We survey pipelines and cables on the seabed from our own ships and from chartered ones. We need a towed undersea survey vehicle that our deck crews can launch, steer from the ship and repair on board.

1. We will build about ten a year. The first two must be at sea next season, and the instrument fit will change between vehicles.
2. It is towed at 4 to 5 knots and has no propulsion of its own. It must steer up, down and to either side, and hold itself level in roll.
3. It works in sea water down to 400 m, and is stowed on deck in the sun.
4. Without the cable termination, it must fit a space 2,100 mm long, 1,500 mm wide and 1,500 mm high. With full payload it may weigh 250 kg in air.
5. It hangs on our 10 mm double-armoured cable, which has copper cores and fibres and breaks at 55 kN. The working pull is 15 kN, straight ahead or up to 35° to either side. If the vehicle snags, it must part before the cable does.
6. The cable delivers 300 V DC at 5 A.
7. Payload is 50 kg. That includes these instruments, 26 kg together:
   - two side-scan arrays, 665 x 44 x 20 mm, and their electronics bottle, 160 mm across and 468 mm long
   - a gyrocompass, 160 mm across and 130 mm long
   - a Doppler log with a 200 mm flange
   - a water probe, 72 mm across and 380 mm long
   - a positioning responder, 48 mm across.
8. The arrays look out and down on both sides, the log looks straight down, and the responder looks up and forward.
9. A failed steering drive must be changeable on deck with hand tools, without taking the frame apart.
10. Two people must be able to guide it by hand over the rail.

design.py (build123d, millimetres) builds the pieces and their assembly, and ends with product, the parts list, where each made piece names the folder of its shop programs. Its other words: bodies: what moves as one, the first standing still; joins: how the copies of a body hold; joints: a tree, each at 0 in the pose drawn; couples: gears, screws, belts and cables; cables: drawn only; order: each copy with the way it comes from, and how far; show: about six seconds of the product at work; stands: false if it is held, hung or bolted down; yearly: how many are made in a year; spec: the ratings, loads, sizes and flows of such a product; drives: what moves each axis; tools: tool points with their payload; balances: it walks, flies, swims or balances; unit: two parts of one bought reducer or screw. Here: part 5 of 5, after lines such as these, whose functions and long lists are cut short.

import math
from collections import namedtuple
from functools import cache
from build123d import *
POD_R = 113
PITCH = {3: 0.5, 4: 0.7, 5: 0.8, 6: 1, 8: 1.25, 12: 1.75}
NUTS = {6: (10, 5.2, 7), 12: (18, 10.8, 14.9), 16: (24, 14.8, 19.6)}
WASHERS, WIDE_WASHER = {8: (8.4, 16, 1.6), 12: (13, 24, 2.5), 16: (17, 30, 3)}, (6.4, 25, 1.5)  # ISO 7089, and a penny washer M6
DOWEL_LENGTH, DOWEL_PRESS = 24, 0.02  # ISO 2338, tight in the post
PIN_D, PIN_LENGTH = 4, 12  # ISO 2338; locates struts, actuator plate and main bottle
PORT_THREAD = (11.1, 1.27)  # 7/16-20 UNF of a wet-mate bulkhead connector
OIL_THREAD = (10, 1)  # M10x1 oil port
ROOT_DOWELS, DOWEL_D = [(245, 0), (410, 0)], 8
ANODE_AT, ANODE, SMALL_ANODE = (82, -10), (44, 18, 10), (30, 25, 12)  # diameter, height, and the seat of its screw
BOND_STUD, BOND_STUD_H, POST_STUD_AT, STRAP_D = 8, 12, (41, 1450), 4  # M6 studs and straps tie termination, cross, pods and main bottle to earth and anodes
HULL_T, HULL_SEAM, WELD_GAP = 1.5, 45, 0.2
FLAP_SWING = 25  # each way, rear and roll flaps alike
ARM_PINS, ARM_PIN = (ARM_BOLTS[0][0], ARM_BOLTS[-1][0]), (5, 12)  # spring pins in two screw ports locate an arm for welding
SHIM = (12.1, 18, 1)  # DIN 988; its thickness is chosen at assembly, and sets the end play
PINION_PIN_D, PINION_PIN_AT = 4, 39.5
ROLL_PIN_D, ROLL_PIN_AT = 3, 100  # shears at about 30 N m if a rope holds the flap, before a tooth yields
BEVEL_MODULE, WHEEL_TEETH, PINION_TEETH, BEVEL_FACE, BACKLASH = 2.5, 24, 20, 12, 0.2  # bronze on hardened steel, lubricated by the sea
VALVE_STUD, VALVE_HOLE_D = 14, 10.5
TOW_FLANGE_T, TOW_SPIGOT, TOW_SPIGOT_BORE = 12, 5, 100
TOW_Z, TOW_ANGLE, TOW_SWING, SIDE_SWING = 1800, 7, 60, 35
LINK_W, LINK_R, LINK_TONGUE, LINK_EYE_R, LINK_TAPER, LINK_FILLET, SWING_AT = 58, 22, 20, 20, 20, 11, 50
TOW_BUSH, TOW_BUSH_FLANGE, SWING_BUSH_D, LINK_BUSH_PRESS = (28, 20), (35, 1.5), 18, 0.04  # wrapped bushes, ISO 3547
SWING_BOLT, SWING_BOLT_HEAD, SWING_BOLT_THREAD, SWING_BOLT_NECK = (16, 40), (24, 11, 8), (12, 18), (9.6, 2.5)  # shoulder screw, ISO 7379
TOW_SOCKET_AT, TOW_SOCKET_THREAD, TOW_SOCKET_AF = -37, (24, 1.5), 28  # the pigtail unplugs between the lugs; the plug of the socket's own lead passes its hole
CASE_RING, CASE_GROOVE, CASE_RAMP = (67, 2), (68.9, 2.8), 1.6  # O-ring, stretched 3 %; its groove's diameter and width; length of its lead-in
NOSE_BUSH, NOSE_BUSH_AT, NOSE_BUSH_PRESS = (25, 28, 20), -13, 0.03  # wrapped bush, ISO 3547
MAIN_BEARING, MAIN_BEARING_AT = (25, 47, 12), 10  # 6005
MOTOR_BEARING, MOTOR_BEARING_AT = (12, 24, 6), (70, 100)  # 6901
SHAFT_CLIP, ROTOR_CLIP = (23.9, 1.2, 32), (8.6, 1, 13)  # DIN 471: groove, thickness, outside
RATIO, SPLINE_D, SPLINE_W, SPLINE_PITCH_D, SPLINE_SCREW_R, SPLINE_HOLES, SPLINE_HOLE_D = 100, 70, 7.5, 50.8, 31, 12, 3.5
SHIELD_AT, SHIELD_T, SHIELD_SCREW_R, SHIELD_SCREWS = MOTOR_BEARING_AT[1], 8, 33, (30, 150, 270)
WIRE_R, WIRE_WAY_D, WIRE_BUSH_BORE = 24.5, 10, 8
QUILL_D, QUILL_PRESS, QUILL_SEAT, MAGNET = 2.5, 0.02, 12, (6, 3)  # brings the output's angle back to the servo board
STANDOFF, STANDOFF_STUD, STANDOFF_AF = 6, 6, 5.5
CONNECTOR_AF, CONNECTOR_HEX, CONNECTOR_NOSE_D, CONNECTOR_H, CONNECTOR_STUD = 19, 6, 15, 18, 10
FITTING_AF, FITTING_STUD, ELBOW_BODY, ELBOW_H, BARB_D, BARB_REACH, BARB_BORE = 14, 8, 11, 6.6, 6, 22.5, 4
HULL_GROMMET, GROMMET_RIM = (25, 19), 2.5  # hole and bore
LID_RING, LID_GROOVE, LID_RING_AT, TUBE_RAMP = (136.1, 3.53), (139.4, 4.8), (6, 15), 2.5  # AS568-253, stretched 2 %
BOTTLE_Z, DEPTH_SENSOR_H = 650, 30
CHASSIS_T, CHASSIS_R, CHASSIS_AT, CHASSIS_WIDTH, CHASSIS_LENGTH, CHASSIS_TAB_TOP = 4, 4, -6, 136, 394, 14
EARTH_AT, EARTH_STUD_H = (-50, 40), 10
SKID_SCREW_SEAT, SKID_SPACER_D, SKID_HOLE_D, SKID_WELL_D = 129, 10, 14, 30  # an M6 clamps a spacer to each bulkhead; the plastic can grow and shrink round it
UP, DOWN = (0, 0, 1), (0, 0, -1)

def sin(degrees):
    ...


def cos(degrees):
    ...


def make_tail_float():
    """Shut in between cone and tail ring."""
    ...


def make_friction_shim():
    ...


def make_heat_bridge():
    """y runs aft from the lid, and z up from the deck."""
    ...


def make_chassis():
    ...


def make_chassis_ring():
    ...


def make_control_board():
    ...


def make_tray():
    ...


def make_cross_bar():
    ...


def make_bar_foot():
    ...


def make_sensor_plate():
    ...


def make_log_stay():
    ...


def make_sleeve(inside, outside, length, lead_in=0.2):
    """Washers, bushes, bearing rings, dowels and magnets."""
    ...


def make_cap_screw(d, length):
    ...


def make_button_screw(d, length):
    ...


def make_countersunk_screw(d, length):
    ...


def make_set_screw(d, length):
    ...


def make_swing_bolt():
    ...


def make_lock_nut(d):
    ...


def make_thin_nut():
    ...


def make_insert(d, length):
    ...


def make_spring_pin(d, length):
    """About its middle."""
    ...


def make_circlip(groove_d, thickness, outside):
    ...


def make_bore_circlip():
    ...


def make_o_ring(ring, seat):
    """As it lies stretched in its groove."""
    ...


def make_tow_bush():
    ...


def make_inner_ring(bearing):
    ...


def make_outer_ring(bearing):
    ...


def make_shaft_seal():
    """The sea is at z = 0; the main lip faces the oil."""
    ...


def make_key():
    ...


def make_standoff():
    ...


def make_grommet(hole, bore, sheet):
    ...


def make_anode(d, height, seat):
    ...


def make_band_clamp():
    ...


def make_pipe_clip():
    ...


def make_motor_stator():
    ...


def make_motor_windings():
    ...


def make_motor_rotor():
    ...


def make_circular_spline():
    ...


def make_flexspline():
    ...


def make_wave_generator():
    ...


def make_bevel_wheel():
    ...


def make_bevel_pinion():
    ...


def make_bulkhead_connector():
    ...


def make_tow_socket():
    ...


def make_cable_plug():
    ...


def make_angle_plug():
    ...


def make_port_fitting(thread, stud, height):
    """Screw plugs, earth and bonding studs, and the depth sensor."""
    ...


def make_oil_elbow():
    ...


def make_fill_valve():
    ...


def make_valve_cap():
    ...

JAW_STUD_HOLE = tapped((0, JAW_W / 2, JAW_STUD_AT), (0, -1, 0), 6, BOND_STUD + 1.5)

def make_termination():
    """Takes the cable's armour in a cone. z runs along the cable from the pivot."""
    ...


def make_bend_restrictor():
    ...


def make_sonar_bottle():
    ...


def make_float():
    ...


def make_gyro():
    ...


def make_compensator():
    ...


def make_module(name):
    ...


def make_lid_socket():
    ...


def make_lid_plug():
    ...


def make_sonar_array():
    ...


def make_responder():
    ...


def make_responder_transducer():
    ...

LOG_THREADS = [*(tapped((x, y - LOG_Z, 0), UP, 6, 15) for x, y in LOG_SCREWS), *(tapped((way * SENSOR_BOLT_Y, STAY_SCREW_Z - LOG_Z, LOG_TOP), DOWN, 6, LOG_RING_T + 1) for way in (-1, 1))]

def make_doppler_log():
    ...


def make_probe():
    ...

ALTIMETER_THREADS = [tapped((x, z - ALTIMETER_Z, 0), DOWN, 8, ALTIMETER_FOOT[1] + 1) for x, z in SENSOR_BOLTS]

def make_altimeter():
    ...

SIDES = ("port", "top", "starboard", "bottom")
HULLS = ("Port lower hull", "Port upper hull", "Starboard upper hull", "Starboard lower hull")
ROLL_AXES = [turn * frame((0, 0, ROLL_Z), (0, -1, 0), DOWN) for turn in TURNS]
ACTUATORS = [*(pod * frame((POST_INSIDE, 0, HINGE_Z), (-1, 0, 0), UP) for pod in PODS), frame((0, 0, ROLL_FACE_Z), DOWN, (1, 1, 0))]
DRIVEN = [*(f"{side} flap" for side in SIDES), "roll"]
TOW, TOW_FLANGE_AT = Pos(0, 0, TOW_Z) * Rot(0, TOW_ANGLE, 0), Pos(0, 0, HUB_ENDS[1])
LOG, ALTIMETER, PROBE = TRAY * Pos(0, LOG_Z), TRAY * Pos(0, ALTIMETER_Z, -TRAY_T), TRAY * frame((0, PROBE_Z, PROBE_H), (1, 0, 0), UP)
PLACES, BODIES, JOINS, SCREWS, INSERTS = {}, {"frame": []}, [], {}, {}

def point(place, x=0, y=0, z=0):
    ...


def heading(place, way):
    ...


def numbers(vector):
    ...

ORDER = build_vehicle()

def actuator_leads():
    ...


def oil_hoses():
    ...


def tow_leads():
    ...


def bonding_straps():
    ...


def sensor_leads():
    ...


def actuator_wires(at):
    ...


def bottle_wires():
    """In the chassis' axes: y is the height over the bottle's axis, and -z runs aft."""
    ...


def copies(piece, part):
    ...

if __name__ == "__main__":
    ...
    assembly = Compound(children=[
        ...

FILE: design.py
        *copies("Heat bridge", make_heat_bridge()),  # Heat bridge
        *copies("Chassis", make_chassis()),  # Chassis
        *copies("Chassis ring", make_chassis_ring()),  # Chassis ring
        *copies("Control board", make_control_board()),  # Control board
        *copies("Tray", make_tray()),  # Tray
        *copies("Cross bar", make_cross_bar()),  # Cross bar
        *copies("Bar foot", make_bar_foot()),  # Bar foot
        *copies("Sensor plate", make_sensor_plate()),  # Sensor plate
        *copies("Log stay", make_log_stay()),  # Log stay
        *copies("Circular spline", make_circular_spline()),  # Circular spline
        *copies("Motor stator", make_motor_stator()),  # Motor stator
        *copies("Motor windings", make_motor_windings()),  # Motor windings
        *copies("Motor rotor", make_motor_rotor()),  # Motor rotor
        *copies("Bearing 6901 inner ring", make_inner_ring(MOTOR_BEARING)),  # Bearing 6901 inner ring
        *copies("Bearing 6901 outer ring", make_outer_ring(MOTOR_BEARING)),  # Bearing 6901 outer ring
        *copies("Key", make_key()),  # Key
        *copies("Wave generator", make_wave_generator()),  # Wave generator
        *copies("Rotor circlip", make_circlip(*ROTOR_CLIP)),  # Rotor circlip
        *copies("Wire bush", make_sleeve(WIRE_BUSH_BORE, WIRE_WAY_D - 0.05, SHIELD_T)),  # Wire bush
        *copies("Case O-ring", make_o_ring(CASE_RING, CASE_GROOVE)),  # Case O-ring
        *copies("Bearing 6005 inner ring", make_inner_ring(MAIN_BEARING)),  # Bearing 6005 inner ring
        *copies("Bearing 6005 outer ring", make_outer_ring(MAIN_BEARING)),  # Bearing 6005 outer ring
        *copies("Nose bush", make_sleeve(NOSE_BUSH[0], NOSE_BUSH[1] + NOSE_BUSH_PRESS, NOSE_BUSH[2])),  # Nose bush
        *copies("Bore circlip", make_bore_circlip()),  # Bore circlip
        *copies("Shaft circlip", make_circlip(*SHAFT_CLIP)),  # Shaft circlip
        *copies("Shaft seal", make_shaft_seal()),  # Shaft seal
        *copies("Friction shim", make_friction_shim()),  # Friction shim
        *copies("Flexspline", make_flexspline()),  # Flexspline
        *copies("Encoder magnet", make_sleeve(0, *MAGNET)),  # Encoder magnet
        *copies("Standoff", make_standoff()),  # Standoff
        *copies("Oil elbow", make_oil_elbow()),  # Oil elbow
        *copies("Bleed plug", make_port_fitting(OIL_THREAD, FITTING_STUD, CONNECTOR_HEX)),  # Bleed plug
        *copies("Bulkhead connector", make_bulkhead_connector()),  # Bulkhead connector
        *copies("Angle plug", make_angle_plug()),  # Angle plug
        *copies("Spring pin 3x24", make_spring_pin(ROLL_PIN_D, 24)),  # Spring pin 3x24
        *copies("Spring pin 4x24", make_spring_pin(PINION_PIN_D, 24)),  # Spring pin 4x24
        *copies("Spring pin 5x12", make_spring_pin(*ARM_PIN)),  # Spring pin 5x12
        *copies("Shim", make_sleeve(*SHIM, 0.1)),  # Shim
        *copies("Bevel pinion", make_bevel_pinion()),  # Bevel pinion
        *copies("Bevel wheel", make_bevel_wheel()),  # Bevel wheel
        *copies("Spring pin 6x30", make_spring_pin(6, 30)),  # Spring pin 6x30
        *copies("Fill valve", make_fill_valve()),  # Fill valve
        *copies("Thin nut", make_thin_nut()),  # Thin nut
        *copies("Valve cap", make_valve_cap()),  # Valve cap
        *copies("Tow socket", make_tow_socket()),  # Tow socket
        *copies("Pigtail plug", make_angle_plug()),  # Pigtail plug
        *copies("Dowel", make_sleeve(0, DOWEL_D, DOWEL_LENGTH, 0.8)),  # Dowel
        *copies("Pin", make_sleeve(0, PIN_D, PIN_LENGTH, 0.6)),  # Pin
        *copies("Hull grommet", make_grommet(*HULL_GROMMET, HULL_T)),  # Hull grommet
        *copies("Anode", make_anode(*ANODE)),  # Anode
        *copies("Small anode", make_anode(*SMALL_ANODE)),  # Small anode
        *copies("Bonding stud", make_port_fitting((6, PITCH[6]), BOND_STUD, BOND_STUD_H)),  # Bonding stud
        *copies("Lid O-ring", make_o_ring(LID_RING, LID_GROOVE)),  # Lid O-ring
        *copies("Vent plug", make_port_fitting(PORT_THREAD, CONNECTOR_STUD, CONNECTOR_HEX + 4)),  # Vent plug
        *copies("Tow connector", make_bulkhead_connector()),  # Tow connector
        *copies("Depth sensor", make_port_fitting(PORT_THREAD, CONNECTOR_STUD, DEPTH_SENSOR_H)),  # Depth sensor
        *copies("Earth stud", make_port_fitting((4, PITCH[4]), CHASSIS_T + 1, EARTH_STUD_H)),  # Earth stud
        *copies("Computer", make_module("Computer")),  # Computer
        *copies("Attitude sensor", make_module("Attitude sensor")),  # Attitude sensor
        *copies("Inlet fuse", make_module("Inlet fuse")),  # Inlet fuse
        *copies("Main converter", make_module("Main converter")),  # Main converter
        *copies("Payload converter", make_module("Payload converter")),  # Payload converter
        *copies("Multiplexer", make_module("Multiplexer")),  # Multiplexer
        *copies("Lid socket", make_lid_socket()),  # Lid socket
        *copies("Lid plug", make_lid_plug()),  # Lid plug
        *copies("Sonar bottle", make_sonar_bottle()),  # Sonar bottle
        *copies("Float", make_float()),  # Float
        *copies("Tail float", make_tail_float()),  # Tail float
        *copies("Gyro", make_gyro()),  # Gyro
        *copies("Compensator", make_compensator()),  # Compensator
        *copies("Band clamp", make_band_clamp()),  # Band clamp
        *copies("Cable plug", make_cable_plug()),  # Cable plug
        *copies("Tow plug", make_cable_plug()),  # Tow plug
        *copies("Doppler log", make_doppler_log()),  # Doppler log
        *copies("Altimeter", make_altimeter()),  # Altimeter
        *copies("Washer M8", make_sleeve(*WASHERS[8])),  # Washer M8
        *copies("Pipe clip", make_pipe_clip()),  # Pipe clip
        *copies("Probe", make_probe()),  # Probe
        *copies("Lock nut M6", make_lock_nut(6)),  # Lock nut M6
        *copies("Spacer", make_sleeve(WIDE_WASHER[0], SKID_SPACER_D, SKID_SCREW_SEAT - POD_R)),  # Spacer
        *copies("Wide washer", make_sleeve(*WIDE_WASHER)),  # Wide washer
        *copies("Sonar array", make_sonar_array()),  # Sonar array
        *copies("Insert M4x6", make_insert(4, 6)),  # Insert M4x6
        *copies("Insert M5x8", make_insert(5, 8)),  # Insert M5x8
        *copies("Responder", make_responder()),  # Responder
        *copies("Responder transducer", make_responder_transducer()),  # Responder transducer
        *copies("Tow bush", make_tow_bush()),  # Tow bush
        *copies("Swing bush", make_sleeve(SWING_BOLT[0], SWING_BUSH_D + LINK_BUSH_PRESS, LINK_TONGUE)),  # Swing bush
        *copies("Termination", make_termination()),  # Termination
        *copies("Bend restrictor", make_bend_restrictor()),  # Bend restrictor
        *copies("Swing bolt", make_swing_bolt()),  # Swing bolt
        *copies("Washer M12", make_sleeve(*WASHERS[12])),  # Washer M12
        *copies("Lock nut M12", make_lock_nut(12)),  # Lock nut M12
        *copies("Washer M16", make_sleeve(*WASHERS[16])),  # Washer M16
        *copies("Lock nut M16", make_lock_nut(16)),  # Lock nut M16
        *copies("Button screw M4x8", make_button_screw(4, 8)),  # Button screw M4x8
        *copies("Button screw M4x12", make_button_screw(4, 12)),  # Button screw M4x12
        *copies("Button screw M5x8", make_button_screw(5, 8)),  # Button screw M5x8
        *copies("Button screw M5x12", make_button_screw(5, 12)),  # Button screw M5x12
        *copies("Button screw M5x16", make_button_screw(5, 16)),  # Button screw M5x16
        *copies("Cap screw M3x5", make_cap_screw(3, 5)),  # Cap screw M3x5
        *copies("Cap screw M3x8", make_cap_screw(3, 8)),  # Cap screw M3x8
        *copies("Cap screw M3x10", make_cap_screw(3, 10)),  # Cap screw M3x10
        *copies("Cap screw M3x12", make_cap_screw(3, 12)),  # Cap screw M3x12
        *copies("Cap screw M3x14", make_cap_screw(3, 14)),  # Cap screw M3x14
        *copies("Cap screw M4x30", make_cap_screw(4, 30)),  # Cap screw M4x30
        *copies("Cap screw M5x16", make_cap_screw(5, 16)),  # Cap screw M5x16
        *copies("Cap screw M5x20", make_cap_screw(5, 20)),  # Cap screw M5x20
        *copies("Cap screw M6x12", make_cap_screw(6, 12)),  # Cap screw M6x12
        *copies("Cap screw M6x16", make_cap_screw(6, 16)),  # Cap screw M6x16
        *copies("Cap screw M6x20", make_cap_screw(6, 20)),  # Cap screw M6x20
        *copies("Cap screw M6x25", make_cap_screw(6, 25)),  # Cap screw M6x25
        *copies("Cap screw M6x30", make_cap_screw(6, 30)),  # Cap screw M6x30
        *copies("Cap screw M6x65", make_cap_screw(6, 65)),  # Cap screw M6x65
        *copies("Cap screw M8x20", make_cap_screw(8, 20)),  # Cap screw M8x20
        *copies("Cap screw M8x25", make_cap_screw(8, 25)),  # Cap screw M8x25
        *copies("Countersunk screw M4x12", make_countersunk_screw(4, 12)),  # Countersunk screw M4x12
        *copies("Set screw M5x10", make_set_screw(5, 10)),  # Set screw M5x10
    ])

YELLOW, BLACK, HARD_COAT, STAINLESS = "#e3c31c paint", "#1b1b1d plastic", "dark grey anodised aluminium", "stainless steel"
MADE = [
    ("ASA", BLACK, ["Outer skin", "Inner skin", "Light rib"]),
    ("ABS", "grey plastic", ["Nose tube"]),
    ("ASA", YELLOW, ["Left nose cover", "Right nose cover"]),
    ("PA12", BLACK, ["Corner nose", "Corner fairing", "Root stub", "Centre fairing", "Tail cone"]),
    ("PA12", "white plastic", ["Saddle", "Key saddle"]),
    ("PA12", "#b8742c paint", ["Responder mount"]),
    ("HDPE", BLACK, ["Skid"]),
    ("acetal (POM)", "white plastic", ["Idler bush", "Roll bush", "Chassis ring"]),
    ("aluminium 5052-H32", YELLOW, [*HULLS, "Hatch", "Responder hatch", "Actuator cover", "Tray"]),
    ("aluminium 5052-H32", "aluminium", ["Nose former", "Landing strip", "Cover tongue", "Handle pad", "Chassis", "Sensor plate"]),
    ("aluminium 6063-T6", "#1b1b1d paint", ["Strut", "Rear flap", "Cross arm", "Roll flap"]),
    ("aluminium 6063-T6", "aluminium", ["Spar", "Cross bar"]),
    ("aluminium 6061-T6", "#1b1b1d paint", ["Hub", "Centre rib"]),
    ("aluminium 6061-T6", "aluminium", ["Root rib", "Corner post", "Tail post", "Front bulkhead", "Tail bulkhead", "Tail ring", "Bar foot", "Actuator plate", "Bearing shield", "Heat bridge"]),
    ("aluminium 6061-T6", HARD_COAT, ["Actuator housing", "Front cap", "Rear cap", "Bottle tube", "Bottle lid"]),
    ("stainless steel 316", STAINLESS, ["Handle", "Roll shaft", "Idler shaft", "Tow flange", "Tow lug", "Tow link", "Tow pin", "Rotor shaft", "Flap drive shaft", "Roll drive shaft",
                                        "Clamp ring", "Encoder quill", "Log stay"]),
    ("brass C360", "brass", ["Magnet cup"]),
    ("FR4", "green plastic", ["Servo board", "Control board"]),
]


def thread(male, size, start, end):
    d, pitch = size if isinstance(size, tuple) else (size, PITCH[size])
    return {"male": male, "d": d, "pitch": pitch, "from": numbers(start), "to": numbers(end)}


def stud(size, length):
    return [thread(True, size, (0, 0, 0), (0, 0, -length))]


def threads_of(holes):
    return [thread(False, (h.thread, h.pitch), h.at, Vector(h.at) + Vector(h.along) * h.tapped) for h in holes if h.thread]


def unit(name, material, finish, grams, **more):
    return {"bought": name, "material": material, "finish": finish, "grams": grams, **more}


MOTOR = "frameless brushless motor 60 x 10 with Hall sensors, 48 V 5.5 A, 0.5 N m rated, 1.4 peak"
REDUCER = "strain wave reducer, cup component set 20, 100 to 1, 40 N m"
TERMINATION = "electro-optical termination for 10 mm armoured tow cable, with jaw, 40 kN weak link and bend restrictor"
RESPONDER_UNIT = "acoustic positioning responder 24 V 10 W"
pieces = {name: {"folder": name.lower().replace(" ", "_"), "material": material, "finish": finish} for material, finish, names in MADE for name in names}

pieces |= {name: {"bought": standard, "material": "stainless steel 316", "finish": STAINLESS} for name, standard in {
    **SCREWS, **{f"Lock nut M{d}": f"ISO7040 M{d}" for d in NUTS}, **{f"Washer M{d}": f"ISO7089 M{d}" for d in WASHERS}, "Thin nut": "ISO4035 M10x1",
    "Dowel": f"ISO2338 {DOWEL_D}x{DOWEL_LENGTH}", "Pin": f"ISO2338 {PIN_D}x{PIN_LENGTH}"}.items()}
pieces |= {name: {"bought": SCREWS[name], "material": "alloy steel 12.9", "finish": "blackened steel"} for name in ("Cap screw M3x12", "Cap screw M3x14")}  # the reducer's, in oil
pieces |= {name: {"bought": standard} for name, standard in INSERTS.items()}
pieces |= {f"Bearing {code} {ring} ring": {"bought": f"BEARING {code}"} for code in (6005, 6901) for ring in ("inner", "outer")}
pieces |= {
    "Case O-ring": {"bought": "ORING 67x2", "material": "rubber NBR"},
    "Lid O-ring": {"bought": "ORING 136.1x3.53", "material": "rubber NBR"},
    "Encoder magnet": {"bought": "MAGNET 6x3"},  # magnetised across its diameter
    "Wide washer": unit("penny washer M6, 25 x 1.5, stainless", "stainless steel 316", STAINLESS, 5.5),
    "Spacer": unit("plain spacer M6, 10 x 16, stainless", "stainless steel 316", STAINLESS, 5.9),
    "Shim": unit("shim ring 12 x 18 x 1, stainless, DIN 988", "stainless steel 316", STAINLESS, 1.1),
    "Swing bolt": unit("shoulder screw 16 x 40, M12, ISO 7379, stainless A4-80", "stainless steel 316", STAINLESS, 115,
                       threads=[thread(True, SWING_BOLT_THREAD[0], (0, 0, -SWING_BOLT[1] - SWING_BOLT_NECK[1]), (0, 0, -SWING_BOLT[1] - SWING_BOLT_THREAD[1]))]),
    "Wire bush": unit("nylon sleeve bush 8 x 10 x 8", "PA6", "white plastic", 0.3),
    "Spring pin 3x24": unit("slotted spring pin ISO 8752 3 x 24, heavy duty, stainless", "stainless spring steel 301", STAINLESS, 0.8),
    "Spring pin 4x24": unit("slotted spring pin ISO 8752 4 x 24, heavy duty, stainless", "stainless spring steel 301", STAINLESS, 1.4),
    "Spring pin 5x12": unit("slotted spring pin ISO 8752 5 x 12, heavy duty, stainless", "stainless spring steel 301", STAINLESS, 1.1),
    "Spring pin 6x30": unit("slotted spring pin ISO 8752 6 x 30, heavy duty, stainless", "stainless spring steel 301", STAINLESS, 3.9),
    "Shaft circlip": unit("shaft circlip DIN 471 25 x 1.2, groove 23.9 x 1.3", "spring steel", "blackened spring steel", 1.9, flexible=True),
    "Bore circlip": unit("bore circlip DIN 472 47 x 1.75, groove 49.5 x 1.85", "spring steel", "blackened spring steel", 6.1, flexible=True),
    "Rotor circlip": unit("shaft circlip DIN 471 9 x 1, groove 8.6 x 1.1", "spring steel", "blackened spring steel", 0.3, flexible=True),
    "Key": unit("round-ended key 3 x 3 x 10 to DIN 6885", "steel C45", "steel", 0.7),
    "Shaft seal": unit("rotary lip seal 22 x 32 x 7 with dust lip, NBR, stainless spring", "rubber NBR", "black rubber", 8),
    "Standoff": unit("brass board spacer M3 x 6 with stud", "brass", "brass", 1.4,
                     threads=[*stud(3, STANDOFF_STUD), thread(False, 3, (0, 0, STANDOFF), (0, 0, 1.5))]),
    "Tow bush": unit("flanged wrapped composite bush 25 x 28 x 21.5", "bronze, PTFE lined", "bronze", 25),
    "Swing bush": unit("wrapped composite bush 16 x 18 x 20", "bronze, PTFE lined", "bronze", 8),
    "Nose bush": unit("wrapped composite bush 25 x 28 x 20", "bronze, PTFE lined", "bronze", 19),
    "Friction shim": unit("diamond-coated friction shim 16 x 32 x 0.15 for a size 20 cup", "steel, nickel plated", "grey steel", 0.6),
    "Hull grommet": unit("open cable grommet 25 x 19 for 1.5 mm sheet", "rubber", "black rubber", 3),
    "Earth stud": unit("earth stud M4 with ring lug, lock washer and nut", "brass", "brass", 4, threads=stud(4, CHASSIS_T + 1)),
    "Bonding stud": unit("bonding stud M6 with ring lug, lock washer and nut, stainless", "stainless steel 316", STAINLESS, 9, threads=stud(6, BOND_STUD)),
    "Anode": unit("zinc anode, disc 44 x 18", "zinc", "zinc", 155),
    "Small anode": unit("zinc anode, button 30 x 25", "zinc", "zinc", 85),
    "Band clamp": unit("worm-drive band clamp 12 x 0.8, 160 to 200, stainless", "stainless steel 316", STAINLESS, 55, flexible=True),
    "Pipe clip": unit("stand-off pipe clamp 68, M6, stainless", "stainless steel 316", STAINLESS, 130, threads=[thread(False, 6, (0, 0, 0), (0, 0, 16))]),
    "Motor stator": unit(MOTOR, "laminated silicon steel", "steel", 68),
    "Motor windings": unit(MOTOR, "copper, potted", "copper", 72),
    "Motor rotor": unit(MOTOR, "steel ring with neodymium magnets", "nickel", 54),
    "Circular spline": unit(REDUCER, "cast iron", "grey steel", 130),
    "Flexspline": unit(REDUCER, "alloy steel", "bright steel", 56),
    "Wave generator": unit(REDUCER, "bearing steel", "bright steel", 84),
    "Bevel wheel": unit("straight bevel gear, module 2.5, 24 teeth, bore 20, nickel aluminium bronze, cut to order", "aluminium bronze", "bronze", 230),
    "Bevel pinion": unit("straight bevel gear, module 2.5, 20 teeth, bore 12, stainless, hardened, cut to order", "stainless steel 17-4 PH, hardened", STAINLESS, 150),
    "Bulkhead connector": unit("wet-mate bulkhead connector 7/16-20 UNF with face seal, keyed, 300 V 10 A", "aluminium, hard anodised", HARD_COAT, 18, threads=stud(PORT_THREAD, CONNECTOR_STUD)),
    "Cable plug": unit("wet-mate cable plug with locking sleeve, keyed, 300 V 10 A", "rubber CR", "black rubber", 25),
    "Tow connector": unit("electro-optical bulkhead connector 7/16-20 UNF with face seal, keyed, 600 V 10 A", "stainless steel 316", STAINLESS, 40, threads=stud(PORT_THREAD, CONNECTOR_STUD)),
    "Tow socket": unit("electro-optical bulkhead connector M24x1.5 on a moulded, screened lead, keyed, 600 V 10 A", "stainless steel 316", STAINLESS, 85, threads=stud(TOW_SOCKET_THREAD, TOW_FLANGE_T)),
    "Pigtail plug": unit("electro-optical right-angle cable plug with locking strap, keyed, 600 V 10 A", "rubber CR", "black rubber", 20),
    "Tow plug": unit("electro-optical cable plug with locking sleeve, keyed, 600 V 10 A", "rubber CR", "black rubber", 25),
    "Angle plug": unit("wet-mate right-angle cable plug with locking strap, keyed, 300 V 10 A", "rubber CR", "black rubber", 20),
    "Oil elbow": unit("elbow hose barb fitting M10x1 with seal, hose 6 mm, aluminium", "aluminium, hard anodised", HARD_COAT, 6, threads=stud(OIL_THREAD, FITTING_STUD)),
    "Bleed plug": unit("screw plug M10x1 with seal, aluminium", "aluminium, hard anodised", HARD_COAT, 5, threads=stud(OIL_THREAD, FITTING_STUD)),
    "Fill valve": unit("oil fill check valve M10x1, hose 6 mm, with cap", "brass", "brass", 55, threads=stud(OIL_THREAD, VALVE_STUD)),
    "Valve cap": unit("oil fill check valve M10x1, hose 6 mm, with cap", "rubber NBR", "black rubber", 4),
    "Vent plug": unit("vacuum test plug 7/16-20 UNF with seal", "stainless steel 316", STAINLESS, 22, threads=stud(PORT_THREAD, CONNECTOR_STUD)),
    "Depth sensor": unit("pressure sensor 60 bar, 7/16-20 UNF, 24 V 0.2 W", "stainless steel 316", STAINLESS, 40, threads=stud(PORT_THREAD, CONNECTOR_STUD)),
    "Termination": unit(TERMINATION, "stainless steel 316", STAINLESS, 1600, threads=threads_of([JAW_STUD_HOLE])),
    "Bend restrictor": unit(TERMINATION, "polyurethane", "black rubber", 45),
    "Computer": unit("PC/104 control computer 24 V 8 W", "aluminium", "dark grey paint", 220),
    "Attitude sensor": unit("pitch, roll and heading sensor 5 V 0.5 W", "aluminium", "orange paint", 55),
    "Inlet fuse": unit("covered fuse holder with fuse 10 x 38, 600 V DC 8 A", "PA6", "grey plastic", 35),
    "Main converter": unit("DC/DC converter, full brick, 300 V to 48 V 1200 W, 94 %", "aluminium", "black paint", 230),
    "Payload converter": unit("DC/DC converter, half brick, 300 V to 24 V 200 W", "aluminium", "black paint", 110),
    "Multiplexer": unit("fibre optic multiplexer, Ethernet, serial and trigger, 24 V 6 W", "aluminium", "blue paint", 170),
    "Lid socket": unit("panel socket, 24 way, keyed, 250 V 8 A", "PA6", "black plastic", 18),
    "Lid plug": unit("cable plug, 24 way, keyed, 250 V 8 A", "PA6", "black plastic", 12),
    "Compensator": unit("oil compensator 0.7 litre, spring loaded, 0.5 bar", "acetal (POM)", "white plastic", 1500),
    "Float": unit("syntactic foam block 160 x 280, for 500 m", "syntactic foam", "orange paint", 1900),
    "Tail float": unit("buoyancy foam, 300 kg/m3, for 450 m, turned to order", "closed-cell PVC, rigid", "#1b1b1d paint", 2350),
    "Gyro": unit("fibre optic gyrocompass in subsea housing 24 V 12 W", "titanium", "grey steel", 4500),
    "Sonar bottle": unit("side-scan sonar electronics in subsea housing 24 V 40 W", "aluminium", HARD_COAT, 10000),
    "Sonar array": unit("side-scan transducer array 300 and 600 kHz, potted", "polyurethane", BLACK, 1500),
    "Responder": unit(RESPONDER_UNIT, "aluminium", "#2a2422 paint", 800),
    "Responder transducer": unit(RESPONDER_UNIT, "polyurethane", "#b4483c plastic", 60),
    "Doppler log": unit("Doppler velocity log 600 kHz 24 V 10 W", "aluminium", "#a8343c paint", 5500, threads=threads_of(LOG_THREADS)),
    "Probe": unit("conductivity, temperature and depth probe 24 V 1 W", "bronze", "#d2b27c paint", 2200),
    "Altimeter": unit("altimeter 200 kHz with mounting flange 24 V 3 W", "aluminium", "#1b1b1d paint", 1100, threads=threads_of(ALTIMETER_THREADS)),
}


def hinge(name, place, way, **more):
    return {"name": name, "type": "hinge", "on": "frame", "moves": name, "at": numbers(place.position), "axis": numbers(heading(place, way)), **more}


BEVEL_RATIO = WHEEL_TEETH / PINION_TEETH
ROLL_SWING = round(FLAP_SWING / BEVEL_RATIO, 2)
SURVEY_GRAMS = sum(pieces[name]["grams"] * len(PLACES[name]) for name in ("Gyro", "Sonar bottle", "Sonar array", "Responder", "Doppler log", "Probe"))

product = {
    "name": "Towed survey vehicle",
    "yearly": 10,
    "pieces": pieces,
    "bodies": BODIES,
    "joins": JOINS,
    "joints": [*(hinge(joint, at, DOWN, range=[-swing, swing]) for joint, at, swing in zip(DRIVEN, ACTUATORS, [FLAP_SWING] * 4 + [ROLL_SWING])),
               *(hinge(f"{joint} rotor", at, DOWN) for joint, at in zip(DRIVEN, ACTUATORS)),
               *(hinge(f"{side} roll flap", axis, UP, range=[-FLAP_SWING - 0.1, FLAP_SWING + 0.1]) for side, axis in zip(SIDES, ROLL_AXES)),
               hinge("tow link", TOW, (0, 1, 0), range=[-TOW_SWING - TOW_ANGLE, TOW_SWING - TOW_ANGLE], holds_by="load"),
               hinge("tow swing", TOW * Pos(0, 0, SWING_AT), (1, 0, 0), on="tow link", range=[-SIDE_SWING, SIDE_SWING], holds_by="load")],
    "couples": [*({"follows": f"{joint} rotor", "drive": joint, "ratio": -RATIO, "between": [f"Wave generator-{n}", f"Flexspline-{n}"], "unit": True} for n, joint in enumerate(DRIVEN, 1)),
                *({"follows": f"{side} roll flap", "drive": "roll", "ratio": BEVEL_RATIO, "between": [f"Bevel pinion-{n}", "Bevel wheel-1"]} for n, side in enumerate(SIDES, 1))],
    # 0.5 N m x 100 x 0.7 all day; the peak is the reducer's
    "drives": [{"joint": joint, "by": [f"Motor stator-{n}", f"Motor rotor-{n}"], "rated": 35, "peak": 82, "speed": 60 if n < 5 else 60 / BEVEL_RATIO} for n, joint in enumerate(DRIVEN, 1)],
    "tools": [{"on": "Tray-1", "at": numbers(LOG.position), "payload_kg": 50}],
    # 300 V DC, 5 A, floating: ship, through the deck's stop button, insulation monitor and contactor, the tow cable, its pigtail, the tow socket's screened lead and the inlet fuse, to both converters
    #   the earth core and the screen end on the heat bridge's stud; bonding straps join armour, tow flange and cross, pods and bottle, and bring the anodes' current to all of them
    # 48 V, 25 A: main converter to the control board, and from that by a fuse and a lead with RS-485 to each of five servo boards (2 A rated, 5 A peak); a TVS array guards the pair at each end
    #   a servo board drives its motor's three phases (5.5 A, 13 A peak), limits them by two phase shunts, and reads the Hall sensors by their wire and the output's magnet by its own chip
    # 24 V, 8 A: payload converter to the multiplexer and the control board, which fuses computer and depth sensor, and fuses and switches sonar bottle, gyro, responder, log, probe and altimeter
    #   each instrument has its own pair to the multiplexer, the responder's being its trigger; each array has a lead to the sonar bottle; the attitude sensor hangs on the computer
    #   the multiplexer has the tow cable's fibre, and Ethernet to the sonar bottle and the computer
    # Oil, 0.5 bar over the sea: compensator to all five actuators, filled at the valve in the centre body's tail
    "cables": [*tow_leads(), *bonding_straps(), *actuator_leads(), *sensor_leads(), *oil_hoses(), *bottle_wires(), *(wire for at in ACTUATORS for wire in actuator_wires(at))],
    "order": ORDER,
    "show": [{"move": {"top flap": FLAP_SWING, "bottom flap": -FLAP_SWING, "tow link": 30}, "seconds": 1},
             {"move": {"top flap": -FLAP_SWING, "bottom flap": FLAP_SWING, "tow link": -10}, "seconds": 1.2},
             {"move": {"top flap": 0, "bottom flap": 0, "port flap": FLAP_SWING, "starboard flap": -FLAP_SWING, "roll": ROLL_SWING, "tow link": 15, "tow swing": 20}, "seconds": 1.2},
             {"move": {"port flap": -FLAP_SWING, "starboard flap": FLAP_SWING, "roll": -ROLL_SWING, "tow swing": -20}, "seconds": 1.6},
             {"move": {"port flap": 0, "starboard flap": 0, "roll": 0, "tow link": 0, "tow swing": 0}, "seconds": 1}],
    "stands": False,
    "balances": True,
    "spec": {"grams": 150000 + SURVEY_GRAMS, "volts": 300, "watts": 1500,
             "loads": [*({"on": "Termination-1", "newtons": 15000, "way": numbers(way), "at": numbers(point(TOW, z=SWING_AT))} for way in (heading(TOW, UP), heading(TOW, (0, sin(SIDE_SWING), cos(SIDE_SWING))))),
                       *({"joint": joint, "newton_metres": 35} for joint in DRIVEN)]},
}
